We rent security equipment to car parks, housing estates and events, and night guards are hard to find. We want an outdoor patrol robot that customers can run themselves, and that survives van transport, careless users and a curious public.

1. Volume: 200 a year. Price to us up to 25,000 euros each; tooling up to 150,000 euros in all.
2. It patrols by itself, day and night, at 1.2 m/s or more, for 8 hours on a 48 V battery at an average draw of 190 W.
3. It climbs, descends and holds on ramps of 1 in 5, and crosses speed humps 45 mm high.
4. It steers itself through gates 800 mm wide. Length up to 1,350 mm, height up to 1,850 mm in any pose, mass 120 kg.
5. It sees over parked cars: all-round video from above 1.2 m, and a zoom camera above 1.4 m that turns all round and looks from 45 degrees down to 70 degrees up.
6. Visitors use a 15.6 inch touch screen and hear it speak.
7. People will push, pull and lean on it. 250 N on the head, from any direction, must neither break it nor tip it over; nor may 250 N against the body do damage.
8. If it touches a person or a car, it must feel this and stop before anything rigid presses home.
9. It has an emergency stop. Staff can push it away even with a flat battery.
10. It lives in rain and summer sun; electronics sealed to IP55.
11. It charges at our dock: two sprung contacts 150 mm above the floor, 160 mm apart, standing 40 mm proud, with a magnet midway between them.
12. Our drivers change battery, wheels and any damaged outer cover on site with hand tools.

# The design

My first weight list comes to about 137 kg, not the 120 asked for, so I size everything for 1,340 N. On a 1 in 5 ramp gravity pulls with 1,340 × 0.196 = 263 N. On tyres of 180 mm radius that is 24 N m for each of two driven wheels. The harder case is the person who pushes with 250 N on a head 1.54 m up, on a machine that has to steer through an 800 mm gate.

**Six wheels on humps and ramps**

Two driven wheels in the middle let it turn on the spot. Car steering would need room that a gate or a parking bay doesn't give. Middle wheels need support wheels fore and aft, and if all six were fixed, the driven pair would hang in the air at the foot of a ramp. Sprung drive wheels cure that, but then the mast sways on the springs.

So each side gets a rocker. The drive wheel sits 170 mm behind a low pivot and a support wheel 235 mm ahead of it. A link ties the rocker's tail to a lever with the rear support wheel. The levers share the load, 57% of it on the drive wheel, and the body stands on wheels, not springs. With 8 degrees of swing each way, I estimate that it follows a 52 mm hump. The support wheels are 152 mm omni wheels. Castors would need room to swivel and would shift their contact points; omni wheels can stand far out, 196 mm from the middle.

A 400 W servo gives 1.27 N m × 40 × 0.9 = 46 N m at the wheel, against the 24 needed, and 75 rpm makes 1.4 m/s. Each side has 160 mm between the robot's middle and the arm. A 140 mm servo would leave 20 mm for a straight gearbox, so the reducer is a right-angle one. Its 110 N m rating caps the peak; the coupling takes 120.

The worst wheel load comes when a sideways push lifts the near side. The far drive wheel then carries 0.57 × 1,340 = 764 N, and at a friction of 0.7 it also takes 535 N sideways, or 96 N m that tilt the wheel; to be safe I count that force in either direction. Two 6205 bearings 40 mm apart answer that moment with 2.4 kN each; the wheel load can add 1 kN to the outer one, which makes 3.4 against a static rating of 7.8. Spring-applied brakes are to hold it on the ramp; each needs 24 / 40 = 0.6 N m, which the servo's order must name.

**A tall mast on a narrow body**

The frame is S235 square tube, 30 × 30 × 1.5, sawn and welded in a jig. Bolted aluminium profile would be lighter, but its joints can slip in a van, and the pivot lugs must stay in line. At 200 a year, sawing and laser cutting need no tooling. Walls too thin to tap get rivet nuts.

The mast is an aluminium extrusion, 80 × 40 mm. The push on the head puts 250 × 0.903 = 226 N m on its foot, about 20 MPa across its weak way. The two tower beams below stand 100 mm apart, so each takes 2.3 kN; with 2 mm walls they see about 100 MPa. A folded 2 mm housing round the spine carries no head load. Its flat front frames the screen, which is bracketed to the spine.

The lidar stands in a notch below the screen, under a projecting visor. The mast hides about 105 degrees behind it, and cameras and sonars must cover that.

Four fixed cameras look out through an acrylic ring at 1,326 mm. Above them the head pans and tilts two pods, one with the zoom camera and one with a lamp. Both axes use the same unit: a 42 mm stepper, a hardened worm and a bronze wheel of 60 teeth. It gives 0.12 × 60 × 0.4 = 2.9 N m at speed. Pods of about 3 kg together, even 50 mm off balance, ask 1.5 N m. A belt drive would be cheaper but would need a brake; this worm's lead angle of 4 degrees holds by itself. At the 5 N m stall the tooth force is only 5 / 0.03 = 167 N. Each axis turns in two 6004 bearings. Leads pass a slip ring and the hollow shafts, and two pins stop the tilt at -52 and +82 degrees, so the pods can't wind up their leads.

The head's larger round pieces are turned from aluminium. Its housing, a barrel crossed by a neck, is investment cast, with stock on three mouths for machining. The pods are extruded, with milled end caps.

**Skins that get broken**

The tooling limit decides the skins. Injection moulds for covers of this size would use it up, so hood, crown, shoulders, panels, fascias and wheel covers are vacuum formed in ASA, 3.5 mm thick after forming. That asks for draft, round edges and routed openings. Only the smaller pieces are moulded: lugs, lenses and the visor. The corner lamp housings are printed in nylon.

All these covers but the fascias hang on two hoops of 20 mm square tube. 250 N sideways at a hoop's top stresses it with at most 175 MPa at the lowest sleeve hole. Side panels sit on flanged bushes; the top one locates them, and the others leave 2.7 mm all round for expansion in the sun.

The front bumper is a rubber safety edge on a sprung bar. Near obstacles the robot must slow to 0.25 m/s; the model's notes still say 0.3. It then runs 15 mm in a reaction time of 60 ms and 10 mm while braking at 3 m/s²: 25 mm, against 24 of travel plus 10 of crush. From 0.3 m/s it would need 33, with 1 mm in hand. Down a 1 in 5 ramp gravity leaves only about 1 m/s² of braking, so near obstacles on any descent it creeps at 0.17 m/s, which takes 10 + 15 = 25 mm again. The bar hangs on a pin in each rod, one of them in a slot, so a blow near one end can't jam the rods.

**Power, leads and getting at things**

A 48 V, 40 Ah pack holds 1,920 Wh; eight hours at 190 W take 1,520. It lies low behind the axle. Drivers, converters and a sealed switch box stand on a deck in front, with the computer box above. Leads enter both boxes through split frames with their plugs on. Motor leads hang in loops between arm and frame; most others follow the frame and the spine. Computer, lidar, screen, cameras, servos, reducers, wheels, dampers and safety relay are bought.

The dock touches two copper strips, 110 mm wide, which are dead until its magnet closes a reed switch. A locked lever in the tail lifts both brakes by cable, without current.

Assembly runs from the welded frame to spine and lidar, drives, battery tray, computer box, fascias, crown, mast and head, then the side skins and wheels. Deck and hood follow, and last the battery and the rear cover. For service the deck comes out through the hood's opening and the battery through the rear cover's. Each of those covers comes off by four bolts.

**Against the brief**

- Price and tooling: not costed. Formed skins, sawn and laser-cut steel, and one worm unit used twice serve it, but both sums must be worked out before release.
- Patrolling by itself, day and night: to be tested. Speed: met, 1.4 m/s. Eight hours: met on paper at 190 W, with a fifth in reserve for cold and age; the draw itself is to be measured.
- Ramp: torque met, 46 against 24 N m. Holding needs a grip of about 0.2 / 0.57 = 0.35, more downhill; to be tested on wet leaves. The controller keeps uphill acceleration below 1 m/s², or the front wheels would lift. Hump: 52 mm estimated, to be tested.
- Size: met, 1,192 × 717 mm before the side and rear edges asked for below, and 1,619 high with the head level, up to 1,680 as it tilts. The gate leaves 41 mm each side; steering through it is to be tested.
- Mass: missed, about 137 kg plus any ballast. Would the buyer take that? Every kilogram saved makes it easier to push over.
- Views: heights and zoom camera met. The cameras look out at 1,326 and 1,541 mm, and the tilt works from -50 to +80 degrees. All-round video needs more than 90 degrees from each ring camera; to be tested.
- Screen and speech: met, by a 15.6 inch touch screen and two 10 W loudspeakers.
- Push on the head: spine and tower beams hold, at 20 MPa of the 170 where 6063-T6 yields and 100 of 235 for the steel. Fore and aft it tips at about 320 N, though it starts to lean at 150; to be tested. Sideways missed: the near wheels lift at 1,340 × 0.255 / 1.54 = 222 N. A track wide enough to cure that would leave under 10 mm each side in the gate. So the support wheels must move out in line with the drive wheels, for 1,340 × 0.3 / 1.54 = 261 N; hoops, dampers and skirt must make room, and low ballast for a margin has to be worked out. None of the changes in this list is in the model below yet, and it can't be released without them.
- Pull on a pod: missed. Its middle is 0.131 m from the pan axis, so 250 N makes 33 N m, and the teeth are sized for 5. There is no slip clutch. Each axis needs one between worm wheel and shaft, set between 3 and 5 N m, with the home magnet moved to the shaft so that the aim is found again after a slip. The tilt also needs stops on the shaft itself that bear the pull.
- Push on the body: hoops met, 175 MPa against 235; the skins are to be tested. So is the ride in a van, for which the frame still needs lashing points.
- Touch: front to be tested, with 34 - 25 = 9 mm in hand, also in the wet: braking at 3 m/s² cuts the drive wheels' share of the load to about 48%, so it asks a grip of 0.31 / 0.48 = 0.65. Sides and rear missed; they have sonars but no contact edge. They and the front corners beyond the bumper need safety edges too, thin enough for the gate and the dock, whose crush sets the speed for turning and reversing.
- Emergency stop: met; its two contacts make the safety relay cut the drives' supply and set both brakes. Pushing by hand: both brakes lift without current, but the force to turn two 40:1 gearboxes is to be tested.
- Summer heat: to be tested. IP55: to be tested on head, camera ring, boxes, battery and drives. Lidar and ranger must be ordered to it, and the open-frame screen needs a sealed back. The body itself is open below.
- Dock: met for the contacts' places, with strips 150 mm up, 160 apart and 19 inside the tail, where the contacts reach 40; how far off centre the magnet still closes the switch is to be tested.
- Changing parts on site: met for battery, drive wheels, hood, rear cover, side skins and wheel covers. To be tested for support wheels and fascias, whose fixings are partly reached from below. Missed for the crown, the visor and the mast housing, since the head has to come off first. Crown and housing must be split into halves, screwed together round the spine and sealed, which frees the visor too; the housing's top plate, clamped under the camera ring, must become a separate piece that stays there.

design.py (build123d, millimetres) builds the pieces and their assembly, and ends with product, the parts list, where each made piece names the folder of its shop programs. Its other words: bodies: what moves as one, the first standing still; joins: how the copies of a body hold; joints: a tree, each at 0 in the pose drawn; stops: copies that meet at the end of a range; loops: pins that close a linkage; couples: gears, screws, belts and cables; rolls: how it runs on the floor; springs: their two ends; cables: drawn only; order: each copy with the way it comes from, and how far; show: about six seconds of the product at work; along: threaded on before the wire is fixed; bends: pressed aside as the other moves; yearly: how many are made in a year; spec: the ratings, loads, sizes and flows of such a product; drives: what moves each axis; tools: tool points with their payload. Part 1 of 7:

FILE: design.py
"""Outdoor security patrol robot. x points to the rear, y to its right; the origin is on the floor under the drive axle."""
from functools import cache
from math import acos, atan2, cos, degrees, hypot, pi, radians, sin, sqrt, tan

from build123d import *


# Body shells, vacuum formed. All arches are struck from the drive axle; an arch angle counts from the nose, up and over.
AXLE_Z, TRACK, TYRE_W = 180, 600, 76
SKIN = 3.5  # wall after forming
SEAM = 1.5
SKIRT_Z, BELT_Z = 68, 280
ARCH_R, ARCH_Y = 528, 270
CREASE_Y, CREASE_FOOT_Y = 236, 245
CREASE_R, CREASE_NOSE = 534, 28
RIDGE_R, RIDGE_NOSE = 556, 46
CROWN_FRONT, CROWN_REAR = -207, 234
SHOULDER_IN_Y, SHOULDER_KNEE_Y, SHOULDER_KNEE_R, SHOULDER_TOP_R, SHOULDER_HOLE_R = 247, 285, 527, 474, 438
HOOP_R, HOOP, HOOP_WALL, HOOP_CORNER, HOOP_Y, HOOP_FOOT_Z = 450, 20, 1.5, 2.5, 322, 85
PANEL_Y = HOOP_Y + SKIN
PANEL_R, FIELD_R, FIELD_RISE, HAUNCH_RISE, REBATE_R, WHEEL_HOLE_R, PANEL_CORNER = 470, 435, 11, 4, 231, 206, 25
WHEEL_GAP = 372  # at the skirt, for the tyre at full droop
PANEL_SCREW_ANGLE, PANEL_SCREW_Z = 84, 105
SPEAKER_AT, SPEAKER_R, GRILLE_PITCH, GRILLE_D, SPEAKER_SCREW_R = (116, 504), 52, 9, 5, 46
SIDE_SONARS = ((-248, 388), (248, 388))
COVER_R, COVER_RIM_R, COVER_RISE, COVER_BOSS_R, COVER_CUT_Z = 228, 221, 22, 82, 74
COVER_SCREW_R, COVER_SCREW_ANGLES = 215, (-19, 48, 63, 129, 199)
BEACON_R, BEACON_ANGLES, BEACON_SPAN, BEACON_RISE = (438, 486), (121, 141), 19.8, 15
LAMP_Z, LAMP_Y, LAMP_REAR, LAMP_RIM, LAMP_RISE = (182, 257), 256, -436, 7, 8
LAMP_ANGLE, LAMP_SCREW_ANGLES, LAMP_HOLES = 4.5, (2.2, 6.8), (18, 7.5)
TRIM, BUFFER, BUFFER_Y, BUFFER_Z = (6, 2), (16, 6), 256, 86  # height and thickness; diameter and height
CORNER_SONAR_ANGLE, NOSE_SONAR_ANGLE, SONAR_Y, SONAR = 12, 13.3, 182, (60, 30, 10)
REAR_SONAR_ANGLE, SONAR_STEM = 166, 20
LUG_ANGLES = {"Hood": (20, 52), "Crown": (75, 108), "Rear cover": (119, 163)}  # hood and rear cover each come off by four bolts in the side panels
FASCIA_FLOOR_X, FASCIA_BACK_X, FASCIA_FOOT_Z, CHIN_X = -536, -520, 80, 532
RECESS_Z, RECESS_Y, RECESS_STEP_Z, RECESS_STEP_Y = (192, 268), 220, 222, 118
BUMPER_Z, BUMPER_Y, BUMPER_BAR, BUMPER_EDGE = 160, 228, (15, 15), (20, 30)
GUIDE_Y, TAIL_Y, BUMPER_TRAVEL, FASCIA_SCREW_Z = 130, 160, 24, 230
TAIL_FLOOR_X, TAIL_BACK_X, CHARGE_Z, CHARGE_BLOCK, STRIP, STRIP_Y = 516, 503, 150, (360, 50, 8), (110, 30, 4), 80
TAIL_RECESS_Y, TAIL_RECESS_Z, SERVICE_Z, SERVICE_SCREW_DZ = 192, (114, 266), 218, 31  # isolator, brake release and tow eye stand over the charging strips
ISOLATOR_BOX, ISOLATOR_WALL, ISOLATOR_COVER, STRAP_Y, STRAP = (130, 76, 60), 3, 12, 74, (18, 4)
PLINTH_Z, CONSOLE_X, CONSOLE_W, CONSOLE_SLOPE = 738, 195, 110, 68
CHIMNEY, CHIMNEY_Z = (70, 104), 756
PUCK_AT, PUCK_Z = (38, 183), 729

# Frame of square tube
TUBE, TUBE_WALL, TOWER_WALL = 30, 1.5, 2
RIVET_NUT, SMALL_RIVET_NUT = 7, 6  # M5 and M4 with thin heads, for walls too thin to tap
RIVET_THREAD, SMALL_RIVET_THREAD = (5, 11), (5.5, 13.5)  # from and to, under the head: the thread begins behind the wall and the bulge, and every screw goes one diameter into it
FRAME_Z, RAIL_Y, END_X = 270, 240, 440
FRAME_TOP, FRAME_BOTTOM = FRAME_Z + TUBE / 2, FRAME_Z - TUBE / 2
PIVOT_X, LEVER_X, PIVOT_Z = -170, 295, 120
CROSS_X = (-320, PIVOT_X, LEVER_X)
POST_X, TOWER_Z, BOX_BEAM_Z = (-60, 40), 615, 483
OUTRIGGER_Y, OUTRIGGER_LENGTH = 150, 225
MAST_PLATE_Z, MAST_PLATE_T = TOWER_Z + TUBE / 2, 8
PAN_X, PAN_Z, PAN_T, PAN_RIM, PAN_TONGUE, PAN_TONGUE_X, PAN_SCREW_Y = (-205, 250), 70, 1.5, 11, 160, (-296, 270), 60  # a tongue rises at each end, between the support wheels
BATTERY_X, BATTERY, TRAY_T, TRAY_SCREW_DX = 162, (186, 428, 203), 3, 75
LINER_R, LINER_Y, LINER_SCREW_X = 214, 313, 172
DECK_X, DECK_SCREW_X, DECK_T = (-450, -100), (-380, -130), 3
BOX_X, BOX, BOX_T, BOX_SCREW_X = -215, (270, 340, 84), 1.5, (-285, -105)

# Drive, measured outward along the axle
# Each swing arm is a rocker, with the drive wheel behind its low pivot and a support wheel ahead of it. A link ties its tail to a lever that carries the rear support wheel.
# So the three wheels of a side share its load by their levers, 57% on the drive wheel, and on firm ground the body can neither pitch nor roll: it stands on all six, not on springs.
# The support wheels rise as the drive wheel drops, and the other way round: they follow the foot and the crest of a ramp of 15 degrees, or a hump of 52.
# The rear wheels stay down up to 6 m/s2 of braking or a descent of 32 degrees, the front wheels up to 3 m/s2 or a climb of 17.
ARM, ARM_WALL, ARM_CORNER, ARM_IN, ARM_X = 80, 4, 8, 160, (PIVOT_X - 25, 45)
ARM_OUT, ARM_Y = ARM_IN + ARM, ARM_IN + ARM / 2
ROCKER_IN, ROCKER_T = 224, 8  # the plates of nose, tail and lever
ROCKER_OUT = ROCKER_IN + ROCKER_T
SUPPORT_X, SUPPORT_R, SUPPORT_W, SUPPORT_HUB = (-405, 415), 76, 52, 56  # they stand as far out as the skirt hides them
SUPPORT_Y = ROCKER_IN - SUPPORT_HUB / 2
LINK_X, LINK_Z, LINK_LENGTH, LINK_W = 125, 132, 62, 16
REDUCER_PCD, REDUCER_PILOT, HOUSING_PILOT, HOUSING_D, HOUSING_END, HOUSING_COUNTERBORE, NUT_PLATE_T = 70, 60, 58, 90, 307, 10, 8
WHEEL_BEARINGS, WHEEL_SEAL, HUB_FACE, WHEEL_PCD, MOTOR_AT = (241, 281), 299, 320, 84, 60
DAMPER_Y, DAMPER_EYE, TAB_EYE, SPRING_SEATS = 284, 18, 24, (24, 156)
DAMPER_FOOT, DAMPER_TOP = Vector(SUPPORT_X[1], SUPPORT_R), Vector(END_X - TUBE / 2 - TAB_EYE, FRAME_Z)  # x and z
DAMPER_LENGTH = (DAMPER_TOP - DAMPER_FOOT).length
ARM_SWING, REDUCTION = (-8, 8), 40  # the drive wheel drops 24 and rises 23

# Mast
MAST_R, MAST_WALL, MAST_CORNER, MAST_TOP, CHIN_Z = 137, 2, 6, 1260, 840
NOTCH_X, NOTCH_Z, NOTCH_BACK_X, MAST_FOOT_Z = -30, 828, -74, PLINTH_Z + 2
SCREEN_Z, SCREEN_VIEW, BEZEL = 1052, (194, 345), (244, 396)
LIDAR_X, LIDAR_Z, LIDAR_D, LIDAR_H = -134, 722, 103, 72
VISOR_X, VISOR_TIP_Z, VISOR_SLOPE = -217, 822, 8
VISOR_ROUND_X = VISOR_X + MAST_R
APRON_Z, APRON_RISE, TONGUE_R = 725, 4, MAST_R + 14  # the crown's step under the visor, and the tongue that carries it into the hood
RING_R, RING_Z, CAP_Z = 138, (1275, 1379), 1398
SPINE, SPINE_BOLTS, SPINE_Z, TOP_PLATE_T = (40, 80), (24, 64), MAST_PLATE_Z + MAST_PLATE_T, 5
SCREEN_DEPTH, VESA, SPINE_SCREW_Y, LINER_SCREW_Z, VISOR_SCREW_Z = 34, 100, 16, 806, 852
RING_FLOOR_Z, CAP_UNDER_Z, RING_POST_R, RING_CAMERA_R, RING_CAMERA_Z = 1264, 1388, 120, 95, 1326

# Head
BASE_R, BASE_Z, TURNTABLE_Z, NECK_R, TILT_Z = 81, 1418, 1441, 76, 1541
BARREL_Y, BARREL_R, BARREL_BELLY = 77, 73, 77.5
POD_Y, POD_R, POD_W, POD_X, POD_CAP = 131, 53, 86, (-93, 113), 8
WINDOW, WINDOW_BEZEL, SHIELD_SCREW_X, WIPER_Z, WIPER_PARK, WIPER_REACH = (62, 37), (78, 47), (-22, 62), -43, 52, 65
NECK_BORE_R, BARREL_BORE_R, PLATE_SCREW_R, PEDESTAL_BOLT_R, NECK_SCREW_R, PAN_FLANGE_SCREW_R = 68, 65, 69, 68, 72, 21
PAN_BEARINGS, TILT_BEARING, POD_WALL, POD_SCREWS, TIE_ROD = (1384, 1410), 54, 3, (45, 14), 30
MODULE, WHEEL_TEETH, WORM_D, WHEEL_W, WHEEL_HUB, WORM_HEIGHT, WORM_FEET, SENSOR_Z = 1, 60, 14, 10, 15, 25, ((-15, 17.5), (12, 17.5)), -13
WORM_CENTRES = (MODULE * WHEEL_TEETH + WORM_D) / 2  # as set: 0.02 of play, or 0.04 degrees
WORM_LEAD_ANGLE = degrees(atan2(MODULE, WORM_D))
# Each worm bracket swings on one dowel. An eccentric pin sets the mesh by 0.5 either way, and takes up wear; the two foot screws then clamp it
WORM_PIVOT, WORM_SETTER, DOWEL, ECCENTRIC, THROW, FOOT_HOLE = (-22.5, 17.5), (-6, 17.5), 3, 5, 0.4, 5.5
WORM_DOWELS = (WORM_PIVOT, (WORM_SETTER[0] + THROW, WORM_SETTER[1]))
STEPPER_X, STEPPER_HOLES, STEPPER_SHAFT = -56, 31, 14  # NEMA 17
TILT_RANGE, TILT_OVERRUN = (-50, 80), 2  # the working range, and how far the hard stops lie beyond it
STOP_PIN, STOP_PIN_SEAT, STOP_PIN_R = (8, 40), 7.98, 20

COARSE = {3: 0.5, 4: 0.7, 5: 0.8, 6: 1, 8: 1.25, 10: 1.5, 12: 1.75}
CLEAR = {3: 3.4, 4: 4.5, 5: 5.5, 6: 6.6, 8: 9, 10: 11}
UP, DOWN, FORE, AFT, LEFT, RIGHT = (0, 0, 1), (0, 0, -1), (-1, 0, 0), (1, 0, 0), (0, -1, 0), (0, 1, 0)
ON_FLOOR = (Align.CENTER, Align.CENTER, Align.MIN)


# Sketching aids
SIDE = Plane.XZ  # sketches of the left side: x to the rear, y up, extruded outward


def on_arch(radius, angle):
    """x and z of a point on an arch."""
    return -radius * cos(radians(angle)), AXLE_Z + radius * sin(radians(angle))


def radial(angle):
    """The plane through the axle at an arch angle: x across the robot, y out from the axle."""
    return Plane((0, 0, AXLE_Z), x_dir=(0, 1, 0), z_dir=(sin(radians(angle)), 0, cos(radians(angle))))


def span(x, y, z):
    """A block between two values on each axis."""
    return Solid.make_box(x[1] - x[0], y[1] - y[0], z[1] - z[0], Plane((x[0], y[0], z[0])))


def rod(at, along, d, length):
    """A cylinder that starts at a point."""
    return Solid.make_cylinder(d / 2, length, Plane(at, z_dir=along))


def drilled(spots, along, d, depth):
    """Holes from each spot on."""
    return [rod(spot, along, d, depth) for spot in spots]


def tapped(spots, along, m, depth):
    """Blind threads, with the tap drill three pitches deeper."""
    return [rod(spot, along, m, depth) + rod(spot, along, round(m - COARSE[m] + 0.01, 1), depth + 3 * COARSE[m]) for spot in spots]


def countersunk(spots, along, m, depth):
    """Clearance holes for ISO 10642 screws."""
    return [rod(spot, along, CLEAR[m], depth) + Solid.make_cone(1.12 * m, m / 2, 0.62 * m, Plane(spot, z_dir=along)) for spot in spots]


def circle_of(radius, count, z=0, first=45):
    """Spots on a pitch circle about z."""
    return [(radius * cos(radians(first + 360 * k / count)), radius * sin(radians(first + 360 * k / count)), z) for k in range(count)]


def corners(a, b, z=0):
    """Spots at the corners of a centred rectangle."""
    return [(i * a / 2, j * b / 2, z) for i in (-1, 1) for j in (-1, 1)]


def outline(*points):
    """A face within points (x, y). A third number rounds that corner, or chamfers it if negative."""
    with BuildSketch(mode=Mode.PRIVATE) as s:
        spots = [p[:2] for p in points]
        clockwise = sum(a[0] * b[1] - a[1] * b[0] for a, b in zip(spots, spots[1:] + spots[:1])) < 0
        Polygon(*(spots[::-1] if clockwise else spots), align=None)
        for x, y, size in (p for p in points if len(p) > 2 and p[2]):
            (fillet if size > 0 else chamfer)(s.vertices().sort_by_distance((x, y, 0))[0], abs(size))
    return s.sketch


def slot(length, width, rotation=0):
    with BuildSketch(mode=Mode.PRIVATE) as s:
        SlotOverall(length, width, rotation=rotation)
    return s.sketch


def half_section(*points):
    """The half section of a round piece about z, from points (diameter, z), with corners as for outline."""
    return Plane.XZ * outline(*((p[0] / 2, *p[1:]) for p in points)).faces()[0]


def folded(t, *points):
    """The section of sheet folded along a middle line. The inside radius is t, or a corner's third number."""
    line = [Vector(*p[:2]) for p in points]
    ways = [(b - a).normalized() for a, b in zip(line, line[1:])]
    sides = {1: [], -1: []}
    for k, spot in enumerate(line):
        before, after = ways[max(k - 1, 0)], ways[min(k, len(ways) - 1)]
        mitre = Vector(UP).cross(before + after) / (1 + before.dot(after)) * t / 2
        radius, turn = points[k][2] if len(points[k]) > 2 else t, before.cross(after).Z
        for side in sides:
            corner = spot + mitre * side
            sides[side].append((corner.X, corner.Y, 0 if k in (0, len(line) - 1) else radius + t * (side * turn < 0)))
    return outline(*sides[1], *sides[-1][::-1])


def inset(face, by):
    """The face made smaller all round."""
    return Face(face.faces()[0].outer_wire().offset_2d(-by, Kind.INTERSECTION)) if by else face.faces()[0]


def emboss(face, plane, rise, wall=0):
    """A raised field with 45 degree flanks and a rounded edge on a formed sheet; with wall, the room under it."""
    with BuildPart() as p:
        loft([plane.offset(h - wall) * inset(face, h + wall * tan(radians(22.5))) for h in (0, rise)], ruled=True)
        if rise >= 3:
            fillet(p.faces().sort_by(Axis(plane.origin, plane.z_dir))[-1].edges(), 7 - wall)
    return p.part


def arched(profile, foot_z):
    """A profile (x: radius, y: distance to the left) run over the axle and down both ends to foot_z."""
    with BuildPart() as p:
        front, rear = (Plane((0, 0, AXLE_Z), x_dir=(way, 0, 0), z_dir=(0, 0, -way)) * profile.faces()[0] for way in (-1, 1))
        revolve(front, Axis((0, 0, AXLE_Z), (0, 1, 0)), 180)
        for end in (front, rear):
            extrude(end, AXLE_Z - foot_z, dir=(0, 0, -1))
    return p.part


# Hood, crown and rear cover
def vault_radii(angle):
    """Radius of the crease and of the ridge: both swell toward the nose."""
    return CREASE_R + CREASE_NOSE * cos(radians(min(angle, 90))) ** 3, RIDGE_R + RIDGE_NOSE * cos(radians(min(0.9 * angle, 90))) ** 2


def camber(crease, ridge):
    """Radius of the arc from crease to crease."""
    return (CREASE_Y**2 + (ridge - crease) ** 2) / (2 * (ridge - crease))


def vault_section(crease, ridge, wall, width):
    """Across the body: a land on each side, a step up to the crease, and the cambered middle."""
    lean = atan2(crease - ARCH_R, CREASE_FOOT_Y - CREASE_Y)
    foot, land, arc = CREASE_FOOT_Y - wall * tan(lean / 2), ARCH_R - wall, camber(crease, ridge)
    with BuildSketch(mode=Mode.PRIVATE) as s:
        Polygon((-foot, land), (foot, land), (foot - 200 * cos(lean), land + 200 * sin(lean)), (200 * cos(lean) - foot, land + 200 * sin(lean)), align=None)
        with Locations((0, ridge - arc)):
            Circle(arc - wall, mode=Mode.INTERSECT)
        Polygon((-width, 100), (width, 100), (width, land), (-width, land), align=None)
        fillet([v for v in s.vertices() if v.Y > land + 1 and abs(v.X) > 1], 8 - wall)
    return s.sketch.faces()[0]


@cache
def vault(first, last, wall=0, width=310):
    """The middle of the body between two arch angles, solid; with wall, the room inside."""
    with BuildPart() as p:
        count = round((last - first) / 9)
        angles = [first + (last - first) * k / count for k in range(count + 1)]
        loft([radial(a) * vault_section(*vault_radii(a), wall, width) for a in angles])
    return p.part


def vault_spot(angle, y):
    """A plane on the outside of the vault: x across the robot, z outward."""
    def point(a, across):
        crease, ridge = vault_radii(a)
        arc = camber(crease, ridge)
        x, z = on_arch(ridge - arc + sqrt(arc**2 - across**2), a)
        return Vector(x, across, z)
    across = point(angle, y + 1) - point(angle, y - 1)
    return Plane(point(angle, y), x_dir=across, z_dir=(point(angle + 0.1, y) - point(angle - 0.1, y)).cross(across))


def hood_form(wall=0):
    return vault(0, 76, wall)


def rear_form(wall=0):
    return vault(108, 180, wall)


def crown_trim(grow=0, y=ARCH_Y):
    """The room between the crown's seams, grown fore and aft."""
    with BuildPart() as p:
        add([span((CROWN_FRONT - grow, CROWN_REAR + grow), (-y, y), (600, CHIMNEY_Z)), rod((VISOR_ROUND_X, 0, 600), UP, 2 * (TONGUE_R + grow), CHIMNEY_Z - 600)])
    return p.part


def make_hood():
    with BuildPart() as p:
        add(hood_form() & span((-700, CROWN_FRONT - SEAM), (-ARCH_Y, ARCH_Y), (BELT_Z, 800)))
        add([hood_form(SKIN), crown_trim(SEAM)], mode=Mode.SUBTRACT)
        add([bore(spot, SONAR_STEM) for spot in NOSE_SONARS], mode=Mode.SUBTRACT)
    return p.part


def make_hood_trim():  # rubber strip along the hood's lower edge
    with BuildPart() as p:
        add(hood_form(-TRIM[1]) & span((-700, CROWN_FRONT), (-ARCH_Y, ARCH_Y), (BELT_Z, BELT_Z + TRIM[0])))
        add(hood_form(), mode=Mode.SUBTRACT)
    return p.part


def make_rear_cover():
    with BuildPart() as p:
        add(rear_form() & span((CROWN_REAR + SEAM, 700), (-ARCH_Y, ARCH_Y), (BELT_Z, 800)))
        add(rear_form(SKIN), mode=Mode.SUBTRACT)
        add([bore(spot, SONAR_STEM) for spot in REAR_SONARS], mode=Mode.SUBTRACT)
    return p.part


def bore(spot, d, depth=8):
    """A hole through a shell at a plane on its outside."""
    return rod(spot.origin + spot.z_dir * 2, -spot.z_dir, d, depth + 2)


def mound(top, z, depth, slope, edge, wall):
    """A formed boss whose flat top lies at z, with a rounded edge; with wall, the room under it."""
    with BuildPart() as p:
        foot = inset(top, wall * tan(radians(slope / 2)) - depth / tan(radians(slope)))
        extrude(Plane.XY.offset(z - wall - depth) * foot, depth, dir=(0, 0, 1), taper=90 - slope)
        fillet(p.edges().group_by(Axis.Z)[-1], edge - wall)
    return p.part


STOP_SPOT = Plane((CONSOLE_X + 24 / tan(radians(CONSOLE_SLOPE)), 0, PLINTH_Z - 24), x_dir=RIGHT, z_dir=(sin(radians(CONSOLE_SLOPE)), 0, cos(radians(CONSOLE_SLOPE))))
START_SPOT, KEY_SPOT = (Plane((162, y, PLINTH_Z)) for y in (-32, 32))
PUCKS = [Plane((PUCK_AT[0], y, PUCK_Z)) for y in (-PUCK_AT[1], PUCK_AT[1])]
CROWN_HOLES = [*((spot, 12.5) for spot in PUCKS), (START_SPOT, 16.5), (KEY_SPOT, 16.5), (STOP_SPOT, 22.5)]  # the last to IEC 60947-5-1
LIDAR_HOLE = ([(LIDAR_X, 0, LIDAR_Z + 20)], DOWN, LIDAR_D + 8, 40)
NOSE_SONARS, REAR_SONARS = ([vault_spot(angle, y) for y in (-SONAR_Y, SONAR_Y)] for angle in (NOSE_SONAR_ANGLE, REAR_SONAR_ANGLE))


def apron(wall):
    """A step of the visor's outline that follows the vault, from the lidar back to the mast; with wall, the room under it."""
    below, foot = 15, Plane((VISOR_ROUND_X, 0, APRON_Z)).rotated((0, -VISOR_SLOPE, 0))
    width = 2 * (MAST_R + below - wall * sqrt(2))
    with BuildPart() as p:
        extrude(foot.offset(-below) * Pos(-VISOR_ROUND_X / 4, 0) * slot(width - VISOR_ROUND_X / 2, width), 2 * below, taper=45)
        add(Pos(0, 0, APRON_RISE) * vault(56, 128, wall), mode=Mode.INTERSECT)
        split(bisect_by=Plane.XY.offset(PLINTH_Z - 1 - wall), keep=Keep.BOTTOM)
    return p.part


@cache
def crown_form(wall=0):
    with BuildSketch() as plinth:
        Circle(MAST_R + 4)
        add(outline((NOTCH_X - 8, -150), (NOTCH_X - 8, -137), (NOTCH_BACK_X - 8, -25), (NOTCH_BACK_X - 8, 25), (NOTCH_X - 8, 137), (NOTCH_X - 8, 150), (150, 150), (150, -150)), mode=Mode.INTERSECT)
        fillet(plinth.vertices().filter_by(lambda v: v.X < 0), 12)
    with BuildPart() as p:
        add(vault(56, 128, wall))
        add(mound(plinth.sketch, PLINTH_Z, 36, 50, 6, wall))
        add(apron(wall))
        add(mound(outline((110, -CONSOLE_W / 2, 14), (CONSOLE_X, -CONSOLE_W / 2, 14), (CONSOLE_X, CONSOLE_W / 2, 14), (110, CONSOLE_W / 2, 14)), PLINTH_Z, 70, CONSOLE_SLOPE, 8, wall))
        for y in (-PUCK_AT[1], PUCK_AT[1]):
            add(mound(Face(Wire.make_circle(20, Plane((PUCK_AT[0], y, 0)))), PUCK_Z, 20, 55, 5, wall))
        add(mound(Face(Wire.make_circle(LIDAR_D / 2 + 10, Plane((LIDAR_X, 0, 0)))), LIDAR_Z, 20, 45, 5, wall))
        a, b = CHIMNEY[0] / 2, CHIMNEY[1] / 2
        add(mound(outline((-a, -b, 12), (a, -b, 12), (a, b, 12), (-a, b, 12)), CHIMNEY_Z + 12, 40, 80, 6, wall))
    return p.part


def make_crown():
    with BuildPart() as p:
        add(crown_form() & crown_trim())
        add(crown_form(SKIN), mode=Mode.SUBTRACT)
        add([*drilled(*LIDAR_HOLE), *(bore(spot, d) for spot, d in CROWN_HOLES)], mode=Mode.SUBTRACT)
    return p.part


def make_seam_strip(x, y):  # bonded under the crown's edge; it laps under the next cover and leads the rain off to the sides
    with BuildPart() as p:
        add(vault(56, 128, SKIN) & crown_trim(14) & span((x - 40, x + 40), (-y, y), (600, 800)))
        add([vault(56, 128, SKIN + 2), crown_trim(-14)], mode=Mode.SUBTRACT)
    return p.part


def make_lidar_seal():  # foam 6 thick in the crown's hole, squeezed to 4 by the lidar; it follows 2 of the crown's error each way
    with BuildPart() as p:
        add(Pos(LIDAR_X, 0) * groove(LIDAR_HOLE[2] - 12, LIDAR_HOLE[2], LIDAR_Z - 10, LIDAR_Z + 18) & Pos(0, 0, 7) * crown_form())
        add(crown_form(SKIN), mode=Mode.SUBTRACT)
    return p.part


# Shoulders
SHOULDER_DRAFT, SHOULDER_SLOPE = 3, atan2(PANEL_Y - SHOULDER_KNEE_Y, SHOULDER_KNEE_R - SHOULDER_TOP_R)


def shoulder_profile(wall=0):
    """Radius against distance to the left: a drafted land, a round knee, the slope and the flange. A negative wall grows it."""
    land = lambda y: SHOULDER_KNEE_R - wall + (SHOULDER_KNEE_Y - y) * tan(radians(SHOULDER_DRAFT))
    knee_y = SHOULDER_KNEE_Y - wall * tan((radians(90 - SHOULDER_DRAFT) - SHOULDER_SLOPE) / 2)
    return outline((0, 235), (land(235), 235), (land(knee_y), knee_y, 24 - wall), (SHOULDER_TOP_R - wall * tan(SHOULDER_SLOPE / 2), PANEL_Y - wall, 8 - wall), (0, PANEL_Y - wall))


@cache
def shoulder_form(wall=0):
    return arched(shoulder_profile(wall), 30)


def slope_spot(angle, part=0.45):
    """A plane on the slope of the left shoulder: x down the slope, z outward."""
    x, z = on_arch(SHOULDER_TOP_R + (SHOULDER_KNEE_R - SHOULDER_TOP_R) * part, angle)
    out = Vector(-cos(radians(angle)), 0, sin(radians(angle)))
    s, c = sin(SHOULDER_SLOPE), cos(SHOULDER_SLOPE)
    return Plane((x, -PANEL_Y + (PANEL_Y - SHOULDER_KNEE_Y) * part, z), x_dir=out * c + Vector(0, s, 0), z_dir=out * s + Vector(0, -c, 0))


BUFFER_SPOT = Plane((-SHOULDER_KNEE_R - (SHOULDER_KNEE_Y - BUFFER_Y) * tan(radians(SHOULDER_DRAFT)), -BUFFER_Y, BUFFER_Z), x_dir=UP, z_dir=(-1, -tan(radians(SHOULDER_DRAFT)), 0))
PANEL_SCREWS = [on_arch(HOOP_R, PANEL_SCREW_ANGLE), (-HOOP_R, PANEL_SCREW_Z), (HOOP_R, PANEL_SCREW_Z)]
COVER_BOLTS, CROWN_BOLTS = ([on_arch(HOOP_R, a) for name in names for a in LUG_ANGLES[name]] for names in (("Hood", "Rear cover"), ("Crown",)))
BEACON_WIRES = [on_arch(PANEL_R - 6, a + BEACON_SPAN / 2) for a in BEACON_ANGLES]
# Panel and shoulder hang on bushes, which take the screws' force. The top one locates them; the others leave 2.7 all round for the sun's 45 K
PANEL_BUSH, BOLT_HEAD_HOLE = (6.4, 8.6, 17, 1), 12  # bore, shank, flange and its thickness
PANEL_HOLES = [(PANEL_SCREWS[:1], 8.8), (PANEL_SCREWS[1:] + COVER_BOLTS, 14), (BEACON_WIRES, CLEAR[5])]


def panel_bush_section():  # z inward from the panel's face
    bore_d, shank, flange, t = PANEL_BUSH
    return half_section((bore_d, -t), (flange, -t, -0.3), (flange, 0), (shank, 0), (shank, 2 * SKIN, -0.3), (bore_d, 2 * SKIN))


def make_panel_bush():
    with BuildPart() as p:
        revolve(panel_bush_section(), Axis.Z)
    return p.part


def make_shoulder_seal():  # foam tape 2 thick on the left shoulder's edge, squeezed into the seam by the covers
    with BuildPart() as p:
        r, y = ARCH_R - SKIN, ARCH_Y + SEAM
        add(arched(outline((r, y - 2), (r + 3, y - 2), (r + 3, y), (r, y)), 30) & span((-600, 600), (-400, 0), (BELT_Z, 800)))
    return p.part


def make_left_shoulder():
    with BuildPart() as p:
        add(shoulder_form() & span((-600, 600), (-400, -SHOULDER_IN_Y), (SKIRT_Z, 800)))
        add(shoulder_form(SKIN), mode=Mode.SUBTRACT)
        add(span((-600, 600), (-ARCH_Y - SEAM, 0), (BELT_Z - SEAM, 800)), mode=Mode.SUBTRACT)
        with BuildSketch(SIDE.offset(HOOP_Y - 1)):
            with Locations((0, AXLE_Z)):
                Circle(SHOULDER_HOLE_R)
                Rectangle(2 * SHOULDER_HOLE_R, AXLE_Z, align=(Align.CENTER, Align.MAX))
            for spots, d in PANEL_HOLES:
                with Locations(*spots):
                    Circle(d / 2)
            with Locations(*CROWN_BOLTS):
                Circle(BOLT_HEAD_HOLE / 2)
        extrude(amount=10, mode=Mode.SUBTRACT)
        add(bore(slope_spot(CORNER_SONAR_ANGLE), SONAR_STEM), mode=Mode.SUBTRACT)
        add(bore(slope_spot(LAMP_ANGLE), LAMP_HOLES[0]), mode=Mode.SUBTRACT)
        for angle in LAMP_SCREW_ANGLES:
            add(bore(slope_spot(angle), LAMP_HOLES[1]), mode=Mode.SUBTRACT)
    return p.part


def other_hand(part):
    with BuildPart() as p:
        add(part)
        mirror(about=Plane.XZ, mode=Mode.REPLACE)
    return p.part


def make_right_shoulder():
    return other_hand(make_left_shoulder())


# Side panels and wheel covers
FIELD_Y = PANEL_Y + SKIN + FIELD_RISE
COVER_SCREWS = [on_arch(COVER_SCREW_R, a) for a in COVER_SCREW_ANGLES]
SPEAKER_SCREWS = [(SPEAKER_AT[0] + SPEAKER_SCREW_R * cos(radians(a)), SPEAKER_AT[1] + SPEAKER_SCREW_R * sin(radians(a))) for a in range(45, 360, 90)]
GRILLE = [(SPEAKER_AT[0] + GRILLE_PITCH * ring * cos(radians(60 * k / ring)), SPEAKER_AT[1] + GRILLE_PITCH * ring * sin(radians(60 * k / ring))) for ring in range(1, 5) for k in range(6 * ring)]


def horseshoe(outer, inner, within=None):
    """The face between two arches, which run on down past the skirt."""
    with BuildSketch(mode=Mode.PRIVATE) as s:
        with Locations((0, AXLE_Z)):
            Circle(outer)
            Rectangle(2 * outer, outer, align=(Align.CENTER, Align.MAX))
            Circle(inner, mode=Mode.SUBTRACT)
        add(outline((-600, 30), (600, 30), (600, 800), (-600, 800)) if within is None else within, mode=Mode.INTERSECT)
    return s.sketch


def rounded(face, radius):
    """The face with all its corners rounded."""
    wire = face.faces()[0].outer_wire()
    return Face(wire.offset_2d(-radius, Kind.INTERSECTION).offset_2d(radius, Kind.ARC))


@cache
def panel_form(wall=0):
    base, field, haunch = SIDE.offset(PANEL_Y + SKIN), SIDE.offset(FIELD_Y), SIDE.offset(FIELD_Y + HAUNCH_RISE)
    with BuildPart() as p:
        add(span((-520, 520), (wall - PANEL_Y - SKIN, 40 - PANEL_Y), (10, 700)))
        add(emboss(horseshoe(FIELD_R, REBATE_R), base, FIELD_RISE, wall))
        add(emboss(rounded(horseshoe(FIELD_R - 16, REBATE_R + 16, outline((120, 300), (212, 600), (600, 600), (600, 300), (200, 215))), 10), field, HAUNCH_RISE, wall))
        add(emboss(rounded(horseshoe(FIELD_R - 16, REBATE_R + 16, outline((-600, 45), (-100, 45), (-100, 210), (-600, 185))), 10), field, 3, wall))
        add(emboss(rounded(outline((262, 240), (402, 272), (396, 300), (256, 268)), 11), haunch, 7, wall))
        add(emboss(Face(Wire.make_circle(SPEAKER_R + 4, Plane((*SPEAKER_AT, 0)))), field, 3, wall))
    return p.part


def panel_outline():
    with BuildSketch(mode=Mode.PRIVATE) as s:
        add(horseshoe(PANEL_R, WHEEL_HOLE_R, outline((-600, SKIRT_Z), (600, SKIRT_Z), (600, 800), (-600, 800))))
        Rectangle(WHEEL_GAP, AXLE_Z, align=(Align.CENTER, Align.MIN), mode=Mode.SUBTRACT)
        fillet(s.vertices().group_by(Axis.Y)[0].sort_by(Axis.X)[-1], PANEL_CORNER)
    return s.sketch


def make_left_panel():
    with BuildPart() as p:
        extrude(SIDE.offset(PANEL_Y - 1) * panel_outline(), 50, dir=SIDE.z_dir)
        add(panel_form(), mode=Mode.INTERSECT)
        add(panel_form(SKIN), mode=Mode.SUBTRACT)
        with BuildSketch(SIDE.offset(PANEL_Y - 1)):
            for spots, d in (*PANEL_HOLES, (COVER_SCREWS, SMALL_RIVET_NUT), (SIDE_SONARS, SONAR_STEM), (GRILLE, GRILLE_D), (SPEAKER_SCREWS, CLEAR[3])):
                with Locations(*spots):
                    Circle(d / 2)
        extrude(amount=50, mode=Mode.SUBTRACT)
    return p.part


def make_right_panel():
    return other_hand(make_left_panel())


COVER_Y = PANEL_Y + 2 * SKIN


@cache
def cover_form(wall=0):
    face = SIDE.offset(COVER_Y + COVER_RISE)
    with BuildSketch() as foot:
        with Locations((0, AXLE_Z)):
            Circle(COVER_RIM_R)
        with Locations(*COVER_SCREWS):
            Circle(7.5, mode=Mode.SUBTRACT)
    with BuildPart() as dish:
        rim, lean = rounded(foot.sketch, 13), tan(radians(18))
        loft([SIDE.offset(COVER_Y + h - wall) * inset(rim, h * lean + wall * tan(radians(36))) for h in (0, COVER_RISE)], ruled=True)
        fillet(dish.edges().group_by(Axis.Y)[0], 4.5 - wall)
    with BuildSketch() as band:
        with Locations((0, AXLE_Z)):
            Circle(COVER_RIM_R - 34)
        add(outline((-220, 194), (-50, 190), (0, 118), (220, 118), (220, 280), (60, 246), (-40, 228), (-220, 234)), mode=Mode.INTERSECT)
    with BuildPart() as p:
        add(span((-270, 270), (wall - COVER_Y, 20 - COVER_Y), (-90, 450)))
        add(dish.part)
        add(emboss(band.sketch, face, 1.5, wall))
        add(emboss(Face(Wire.make_circle(COVER_BOSS_R + 2, Plane((0, AXLE_Z, 0)))), face, 4, wall))
    return p.part


def make_left_wheel_cover():
    with BuildPart() as p:
        with BuildSketch(SIDE.offset(PANEL_Y)):
            with Locations((0, AXLE_Z)):
                Circle(COVER_R)
            with Locations((0, COVER_CUT_Z)):
                Rectangle(500, 200, align=(Align.CENTER, Align.MAX), mode=Mode.SUBTRACT)
            with Locations(*COVER_SCREWS):
                Circle(4.5 / 2, mode=Mode.SUBTRACT)
        extrude(amount=50)
        add(cover_form(), mode=Mode.INTERSECT)
        add(cover_form(SKIN), mode=Mode.SUBTRACT)
    return p.part


def make_right_wheel_cover():
    return other_hand(make_left_wheel_cover())


def make_wheel_liner():
    with BuildPart() as p:
        add(liner_form() & span((-300, 300), (FRAME_BOTTOM - AXLE_Z - 5, 300), (RAIL_Y + TUBE / 2 - LINER_Y, 0)))
        add(liner_form(SKIN), mode=Mode.SUBTRACT)
        add(drilled(LINER_SCREWS, DOWN, CLEAR[5], 10), mode=Mode.SUBTRACT)
    return p.part


LINER_SCREWS = [(x, FRAME_Z - AXLE_Z, 0) for x in (-LINER_SCREW_X, LINER_SCREW_X)]


def liner_form(wall=0):
    return mound(Face(Wire.make_circle(LINER_R)), 0, 80, 85, 10, wall)


# Fascias
def belt_plan(angle, back=0):
    """The lower edge of the hood (angle 10) or rear cover (170), seen from above: its centre's x and its radius."""
    crease, ridge = (sqrt(r**2 - (BELT_Z - AXLE_Z) ** 2) for r in vault_radii(angle))
    arc = camber(crease, ridge)
    return (arc - ridge) * (1 if angle < 90 else -1), arc - back


NOSE_CENTRE, NOSE_R = belt_plan(10, 2)


def fascia_body(way, wall):
    """A fascia before its recess: curved as the cover above it, with drafted ends and a chin that falls back."""
    centre, radius = belt_plan(90 + 80 * way, 2 + wall)
    with BuildSketch() as plan:
        add(outline((way * 480, wall - 248), (way * 680, wall - 234), (way * 680, 234 - wall), (way * 480, 248 - wall)))
        with Locations((centre, 0)):
            Circle(radius, mode=Mode.INTERSECT)
        fillet([v for v in plan.vertices() if way * v.X > 490], 8 - wall)
    with BuildPart() as p:
        extrude(Plane.XY.offset(40) * plan.sketch, 270)
        if way < 0:
            chin = FASCIA_FOOT_Z - CHIN_X + wall * sqrt(2)
            extrude(Plane.XZ * outline((-470, 310), (-700, 310), (-700, chin + 700), (-470, chin + 470)), 300, both=True, mode=Mode.INTERSECT)
            slope = p.faces().filter_by(lambda f: f.normal_at().dot(Vector(-1, 0, -1).normalized()) > 0.999)[0]
            fillet(slope.edges().filter_by(lambda e: e.center().Z > 45), 6 - wall)
    return p.part


def recessed(body, mouth, floor_x, wall):
    """A fascia with a drafted recess, whose rim and floor are rounded."""
    way = 1 if floor_x > 0 else -1
    with BuildPart() as p:
        add(body)
        loft([Plane.YZ.offset(floor_x + way * (out - wall)) * inset(mouth, by - wall) for out, by in ((0, 4), (70, 0))], ruled=True, mode=Mode.SUBTRACT)
        fillet(p.faces().filter_by(Plane.YZ).sort_by(lambda f: abs(f.center().X - floor_x))[0].edges(), 2 + wall)
        fillet(max(p.faces().filter_by(lambda f: f.inner_wires()), key=lambda f: f.area).inner_wires()[0].edges(), 4.5 - wall)
    return p.part


@cache
def fascia_form(wall=0):
    low, high = RECESS_Z
    steps = [(RECESS_Y, high, 8), (RECESS_Y, low, 8), (RECESS_STEP_Y + 22, low, 8), (RECESS_STEP_Y, RECESS_STEP_Z, 12)]
    return recessed(fascia_body(-1, wall), outline(*steps, *((-y, z, r) for y, z, r in steps[::-1])), FASCIA_FLOOR_X, wall)


FASCIA_SCREWS = [(FASCIA_FLOOR_X, y, FASCIA_SCREW_Z) for y in (-GUIDE_Y, GUIDE_Y)]
RANGER_Z = (RECESS_STEP_Z + RECESS_Z[1]) / 2
RANGER_SCREWS = [(FASCIA_FLOOR_X, y, RANGER_Z) for y in (-15, 15)]
EDGE_LEAD = (195, BUMPER_Z + 12)


def before_fascia(y, z, d):
    """Where a hole of that diameter along x first meets the curved face."""
    return NOSE_CENTRE - sqrt(NOSE_R**2 - (abs(y) - d / 2 - 1) ** 2), y, z


FASCIA_HOLES = [(FASCIA_SCREWS, CLEAR[5], 5), (RANGER_SCREWS, CLEAR[4], 5), ([(FASCIA_FLOOR_X, 0, RANGER_Z)], 8, 5),
                ([before_fascia(y, BUMPER_Z, 25) for y in (-GUIDE_Y, GUIDE_Y)], 25, 16), ([before_fascia(*EDGE_LEAD, 8)], 8, 10)]  # spots, diameter, depth


def make_front_fascia():
    with BuildPart() as p:
        add(fascia_form() & span((-700, FASCIA_BACK_X), (-300, 300), (FASCIA_FOOT_Z, BELT_Z - SEAM)))
        add(fascia_form(SKIN), mode=Mode.SUBTRACT)
        for spots, d, depth in FASCIA_HOLES:
            add(drilled(spots, AFT, d, depth), mode=Mode.SUBTRACT)
    return p.part


@cache
def tail_form(wall=0):
    y, (low, high) = TAIL_RECESS_Y, TAIL_RECESS_Z
    return recessed(fascia_body(1, wall), outline((-y, low, 10), (y, low, 10), (y, high, 10), (-y, high, 10)), TAIL_FLOOR_X, wall)


STRIP_SCREW_Y = [side * STRIP_Y + dy for side in (-1, 1) for dy in (-35, 35)]
TAIL_HOLES, TERMINAL_HOLES = ([(TAIL_FLOOR_X, y, CHARGE_Z) for y in places] for places in ((-TAIL_Y, TAIL_Y), STRIP_SCREW_Y))
DOCK_HOLE, CONTACT_HOLE = ([(TAIL_FLOOR_X, 0, CHARGE_Z)], FORE, 12.5), 8.2
TAIL_VENTS = [(TAIL_FLOOR_X, side * y, SERVICE_Z + 16 * k) for side in (-1, 1) for y in (96, 116) for k in range(-2, 3)]
SERVICE_SCREWS = [(TAIL_FLOOR_X, y, SERVICE_Z + dz) for y, dz, _ in corners(2 * TAIL_Y, 2 * SERVICE_SCREW_DZ)]  # tow eye, fascia screw, and both of the brake release
RELEASE_HOLE = ([(TAIL_FLOOR_X, TAIL_Y, SERVICE_Z)], FORE, 16)


def isolator_window():
    """Behind the fascia's floor."""
    return Plane.YZ.offset(TAIL_FLOOR_X - SKIN - 1) * Pos(0, SERVICE_Z) * outline(*((i * (ISOLATOR_BOX[0] / 2 + 1), j * (ISOLATOR_BOX[1] / 2 + 1), 7) for i, j in ((-1, -1), (1, -1), (1, 1), (-1, 1))))


def make_rear_fascia():
    with BuildPart() as p:
        add(tail_form() & span((TAIL_BACK_X, 700), (-300, 300), (FASCIA_FOOT_Z, BELT_Z - SEAM)))
        add(tail_form(SKIN), mode=Mode.SUBTRACT)
        add([*drilled(TAIL_HOLES, FORE, CLEAR[5], 10), *drilled(TERMINAL_HOLES, FORE, CONTACT_HOLE, 10), *drilled(*DOCK_HOLE, 10), *drilled(TAIL_VENTS, FORE, 8, 10)], mode=Mode.SUBTRACT)
        add([*drilled(SERVICE_SCREWS, FORE, CLEAR[6], 10), *drilled(*RELEASE_HOLE, 10)], mode=Mode.SUBTRACT)
        extrude(isolator_window(), 10, dir=AFT, mode=Mode.SUBTRACT)
    return p.part


# Fittings of the body: lugs and lenses are moulded, the lamp housings sintered
LUG_PAD_Y, LUG_BOSS_Y, LUG_INSERT, LUG_SADDLE = (CREASE_FOOT_Y, 262), 248, 10, (5.1, 7.5, 7)  # saddle: radii and length


def make_cover_lug():  # bonded under a cover's land; about the axle, z outward
    (low, high), rim, wall = LUG_PAD_Y, ARCH_R - SKIN - 0.1, 3
    with BuildPart() as p:
        with BuildSketch(Plane.XY.offset(high)):
            Circle(rim)
            Circle(rim - wall, mode=Mode.SUBTRACT)
            Rectangle(40, 600, align=(Align.CENTER, Align.MIN), mode=Mode.INTERSECT)
        extrude(amount=low - high, taper=0.6)
        extrude(Plane.XY.offset(high) * outline((-19, rim - 2), (19, rim - 2), (9, HOOP_R - 9, 6), (-9, HOOP_R - 9, 6)), wall, dir=DOWN)
        extrude(Plane.XY.offset(high - 1) * outline((-1.1, HOOP_R + 4), (1.1, HOOP_R + 4), (1.1, rim - 1), (-1.1, rim - 1)), high - LUG_BOSS_Y - 2, dir=DOWN, taper=1)
        add(Pos(0, HOOP_R) * round_part((0, LUG_BOSS_Y), (14.4, LUG_BOSS_Y), (14.9, high), (0, high)))
        with BuildSketch(Plane((0, HOOP_R, high))):  # the saddle lies on the hoop's sleeve, so the cover rests in place for its bolts
            Circle(LUG_SADDLE[1] - 0.1)
            Circle(LUG_SADDLE[0], mode=Mode.SUBTRACT)
            Polygon((0, 0), (12, 10), (-12, 10), align=None, mode=Mode.INTERSECT)
        extrude(amount=LUG_SADDLE[2], taper=1)
        seat = LUG_BOSS_Y + LUG_INSERT + 1  # the bolt pulls the insert toward this shoulder
        add(Pos(0, HOOP_R) * round_part((0, LUG_BOSS_Y), (8.1, LUG_BOSS_Y), (7.9, seat), (6.4, seat), (6.3, high), (0, high)), mode=Mode.SUBTRACT)
    return p.part


def corner_layer(inner, outer, rim=0):
    """A layer over the left front corner, between two heights above the shoulder, rim inside the lamp's outline."""
    with BuildPart() as p:
        add(arched(shoulder_profile(-outer), 30) & span((-600, LAMP_REAR - rim), (-400, -LAMP_Y - rim), (LAMP_Z[0] + rim, LAMP_Z[1] - rim)))
        add(arched(shoulder_profile(-inner), 30), mode=Mode.SUBTRACT)
    return p.part


def make_left_lamp_housing():
    with BuildPart() as p:
        add(corner_layer(0.4, LAMP_RISE))
        add(rod((0, -PANEL_Y + 5, AXLE_Z), LEFT, 2 * PANEL_R + 1, SKIN + 5.3), mode=Mode.SUBTRACT)
        add(corner_layer(LAMP_RISE - 2.5, LAMP_RISE + 2, LAMP_RIM), mode=Mode.SUBTRACT)
        add(rod(slope_spot(LAMP_ANGLE).origin - slope_spot(LAMP_ANGLE).z_dir, slope_spot(LAMP_ANGLE).z_dir, 16.3, 12), mode=Mode.SUBTRACT)
        for spot in map(slope_spot, LAMP_SCREW_ANGLES):
            add(rod(spot.origin + spot.z_dir, -spot.z_dir, 7, SKIN + 0.8))
            add(rod(spot.origin + spot.z_dir * 7, -spot.z_dir, 2.3, 12), mode=Mode.SUBTRACT)
    return p.part


LENS_LAYER, LENS_RIM, LENS_DRAFT, FLUTE_PITCH = (LAMP_RISE - 2.4, LAMP_RISE + 0.6), LAMP_RIM + 0.3, 0.6, 7.5


def drafted_band(z, half, draft):
    """A level slab about z that widens outward by the draft, the way the lens's mould opens."""
    wide = half + 100 * tan(radians(draft))
    with BuildPart() as p:
        extrude(Plane.YZ * outline((-LAMP_Y, z - half), (-LAMP_Y, z + half), (-LAMP_Y - 100, z + wide), (-LAMP_Y - 100, z - wide)), 600, dir=FORE)
    return p.part


def make_left_lamp_lens():
    middle = sum(LAMP_Z) / 2
    with BuildPart() as p:
        add(corner_layer(*LENS_LAYER, LENS_RIM))
        add(drafted_band(middle, LAMP_Z[1] - LENS_RIM - middle, -LENS_DRAFT), mode=Mode.INTERSECT)
        flutes = corner_layer(LAMP_RISE, LAMP_RISE + 2)
        for k in range(-3, 4):
            add(flutes & drafted_band(middle + FLUTE_PITCH * k, 0.4, LENS_DRAFT), mode=Mode.SUBTRACT)
    return p.part


def make_right_lamp_housing():
    return other_hand(make_left_lamp_housing())


def make_right_lamp_lens():
    return other_hand(make_left_lamp_lens())


def beacon_foot():
    """Where a beacon's lens stands, over the side panel's edge and down the shoulder: (radius, z)."""
    lift = 0.6 - SKIN
    return [(BEACON_R[0], 0), (PANEL_R + 0.3, 0), (PANEL_R + 0.6, lift), (SHOULDER_TOP_R, lift), (BEACON_R[1], lift - (BEACON_R[1] - SHOULDER_TOP_R) * tan(SHOULDER_SLOPE))]


def beacon_ring(section, wall=0):
    """A section (radius, z) run over a beacon's span, with drafted ends."""
    half = 600 * tan(radians(BEACON_SPAN / 2))
    with BuildPart() as p:
        revolve(half_section(*((2 * r, *rest) for r, *rest in section)), Axis.Z, 180)
        extrude(Plane.XY.offset(-20) * inset(outline((0, 0), (half, 600), (-half, 600)), wall + 0.01), 45, taper=1.5, mode=Mode.INTERSECT)
    return p.part


def beacon_room(wall=2.5):
    inner, outer = BEACON_R
    return beacon_ring([(inner + wall - 3.5, -20), (outer - wall + 0.8, -20), (outer - 2 - wall, BEACON_RISE - 4 - wall, 8), (inner + 2.5 + wall, BEACON_RISE + 1 - wall, 3)], wall)


def make_beacon_lens():  # about the axle, z outward from the side panel's face, middle on +y
    inner, outer = BEACON_R
    with BuildPart() as p:
        add(beacon_ring([*beacon_foot(), (outer, beacon_foot()[-1][1] + 2), (outer - 2, BEACON_RISE - 4, 10), (inner + 3, BEACON_RISE + 1, 5)]))
        add(beacon_room(), mode=Mode.SUBTRACT)
    return p.part


# Frame. Tubes lie along x about their middle; each has a vent for welding.
RAIL_LENGTH, CROSS_LENGTH, BEAM_LENGTH = 2 * END_X - TUBE, 2 * RAIL_Y - TUBE, 2 * RAIL_Y + TUBE

END_LENGTH, POST_LENGTH = 2 * (HOOP_Y - HOOP), TOWER_Z - FRAME_Z - TUBE
TUBE_CORNER, VENT = 3, (0, 0, -TUBE / 2)
RAIL_TOP_HOLES = [(x, 0, TUBE / 2) for x in (*DECK_SCREW_X, BATTERY_X - TRAY_SCREW_DX, BATTERY_X, BATTERY_X + TRAY_SCREW_DX)]
CROSS_HOLES = [(side * PAN_SCREW_Y, 0, -TUBE / 2) for side in (-1, 1)]
RAIL_SIDE_HOLES = [(x, -TUBE / 2, 0) for x in (-LINER_SCREW_X, LINER_SCREW_X)]
OUTRIGGER_X = POST_X[0] - TUBE / 2 - OUTRIGGER_LENGTH / 2
OUTRIGGER_HOLES = [(x - OUTRIGGER_X, 0, TUBE / 2) for x in BOX_SCREW_X]
CLAMP_BAR_HOLES = [(x, 0, TUBE / 2) for x in (-RAIL_Y, RAIL_Y)]


def box_section(size, wall, corner):
    with BuildSketch(mode=Mode.PRIVATE) as s:
        RectangleRounded(size, size, corner)
        RectangleRounded(size - 2 * wall, size - 2 * wall, corner - wall, mode=Mode.SUBTRACT)
    return s.sketch


def frame_tube(length, *holes, wall=TUBE_WALL):
    with BuildPart() as p:
        extrude(Plane.YZ * box_section(TUBE, wall, TUBE_CORNER), length / 2, both=True)
        add([rod(VENT, UP, 4, 5), *holes], mode=Mode.SUBTRACT)
    return p.part


def make_rail():
    return frame_tube(RAIL_LENGTH, *drilled(RAIL_TOP_HOLES, DOWN, RIVET_NUT, 5), *drilled(RAIL_SIDE_HOLES, RIGHT, RIVET_NUT, TUBE))


def make_end_tube():
    return frame_tube(END_LENGTH)


def make_cross_tube():
    return frame_tube(CROSS_LENGTH, *drilled(CROSS_HOLES, UP, RIVET_NUT, 5))


def make_post():
    return frame_tube(POST_LENGTH)


def make_tower_beam():
    return frame_tube(BEAM_LENGTH, wall=TOWER_WALL)


def make_outrigger():
    return frame_tube(OUTRIGGER_LENGTH, *drilled(OUTRIGGER_HOLES, DOWN, RIVET_NUT, 5))


def make_battery_bar():
    return frame_tube(BEAM_LENGTH, *drilled(CLAMP_BAR_HOLES, DOWN, CLEAR[5], TUBE), *drilled(CLAMP_BAR_HOLES, DOWN, 10.5, 5))


LUG_SPOTS = [on_arch(HOOP_R, a) for angles in LUG_ANGLES.values() for a in angles]
HOOP_SLEEVE, SLEEVE_HOLE = (10, 1.5, HOOP_Y - LUG_PAD_Y[1]), 10.2  # tube, wall, length


def make_left_hoop():
    with BuildPart() as p:
        add(arched(Pos(HOOP_R, HOOP_Y - HOOP / 2) * box_section(HOOP, HOOP_WALL, HOOP_CORNER), HOOP_FOOT_Z))
        add(drilled([(x, -HOOP_Y, z) for x, z in PANEL_SCREWS], RIGHT, RIVET_NUT, 5), mode=Mode.SUBTRACT)
        add(drilled([(x, -HOOP_Y, z) for x, z in LUG_SPOTS], RIGHT, SLEEVE_HOLE, HOOP), mode=Mode.SUBTRACT)
    return p.part


def make_right_hoop():
    return other_hand(make_left_hoop())


def cut_tube(d, wall, length):
    with BuildPart() as p:
        with BuildSketch():
            Circle(d / 2)
            Circle(d / 2 - wall, mode=Mode.SUBTRACT)
        extrude(amount=length)
    return p.part


def make_hoop_sleeve():  # welded through the hoop; a cover's lug is bolted against its inner end
    return cut_tube(*HOOP_SLEEVE)


def make_mast_plate():
    with BuildPart() as p:
        with BuildSketch():
            with Locations((sum(POST_X) / 2, 0)):
                RectangleRounded(POST_X[1] - POST_X[0] + TUBE / 2, 130, 6)
            RectangleRounded(28, 44, 6, mode=Mode.SUBTRACT)
            with Locations(*corners(*SPINE_BOLTS)):
                Circle(CLEAR[8] / 2, mode=Mode.SUBTRACT)
        extrude(amount=MAST_PLATE_T)
    return p.part


LUG_T, LUG_PLAY, PIVOT_HOLE, TAB_T, TAB_HOLE = 6, 3, 10.2, 4, 8.3


def pivot_lug(top):
    with BuildPart() as p:
        with BuildSketch():
            add(outline((-20, -21, 14), (20, -21, 14), *top))
            Circle(PIVOT_HOLE / 2, mode=Mode.SUBTRACT)
            add(outline((-10, 28, 6), (10, 28, 6), (15, 100, 8), (-15, 100, 8)), mode=Mode.SUBTRACT)
        extrude(amount=LUG_T)
    return p.part


def make_outer_lug():
    return pivot_lug([(36, FRAME_BOTTOM - PIVOT_Z), (-36, FRAME_BOTTOM - PIVOT_Z)])


def make_inner_lug():
    low, high, gap = FRAME_BOTTOM - PIVOT_Z, FRAME_TOP - PIVOT_Z - 6, TUBE / 2 + 0.1
    return pivot_lug([(32, high, 3), (gap, high), (gap, low), (-gap, low), (-gap, high), (-32, high, 3)])


def make_damper_tab():
    with BuildPart() as p:
        with BuildSketch():
            add(outline((-12, TAB_EYE), (12, TAB_EYE), (12, -12, 11), (-12, -12, 11)))
            Circle(TAB_HOLE / 2, mode=Mode.SUBTRACT)
        extrude(amount=TAB_T)
    return p.part


BRACKET_T, BRACKET_BACK_X, BRACKET_WEB_Y = 3, END_X + TUBE / 2, -26
NOSE_REACH, TAIL_REACH = -FASCIA_FLOOR_X - SKIN - BRACKET_BACK_X, TAIL_FLOOR_X - SKIN - BRACKET_BACK_X


def end_bracket(reach, low, screw_z, *holes):
    """A channel on an end tube, x outward from it; the outer leg carries a fascia."""
    t = BRACKET_T
    with BuildPart() as p:
        extrude(Plane.XY.offset(low) * folded(t, (t / 2, 18), (t / 2, BRACKET_WEB_Y), (reach - t / 2, BRACKET_WEB_Y), (reach - t / 2, 18)), FRAME_TOP - 8 - low)
        add([rod((reach, 0, screw_z), FORE, RIVET_NUT, t), *holes], mode=Mode.SUBTRACT)
    return p.part


def make_nose_bracket():
    return end_bracket(NOSE_REACH, BUMPER_Z - 22, FASCIA_SCREW_Z, rod((0, 0, BUMPER_Z), AFT, 16, NOSE_REACH))


TAIL_BRACKET_HOLES = [(TAIL_REACH, 0, z) for _, _, z in SERVICE_SCREWS[:2]]
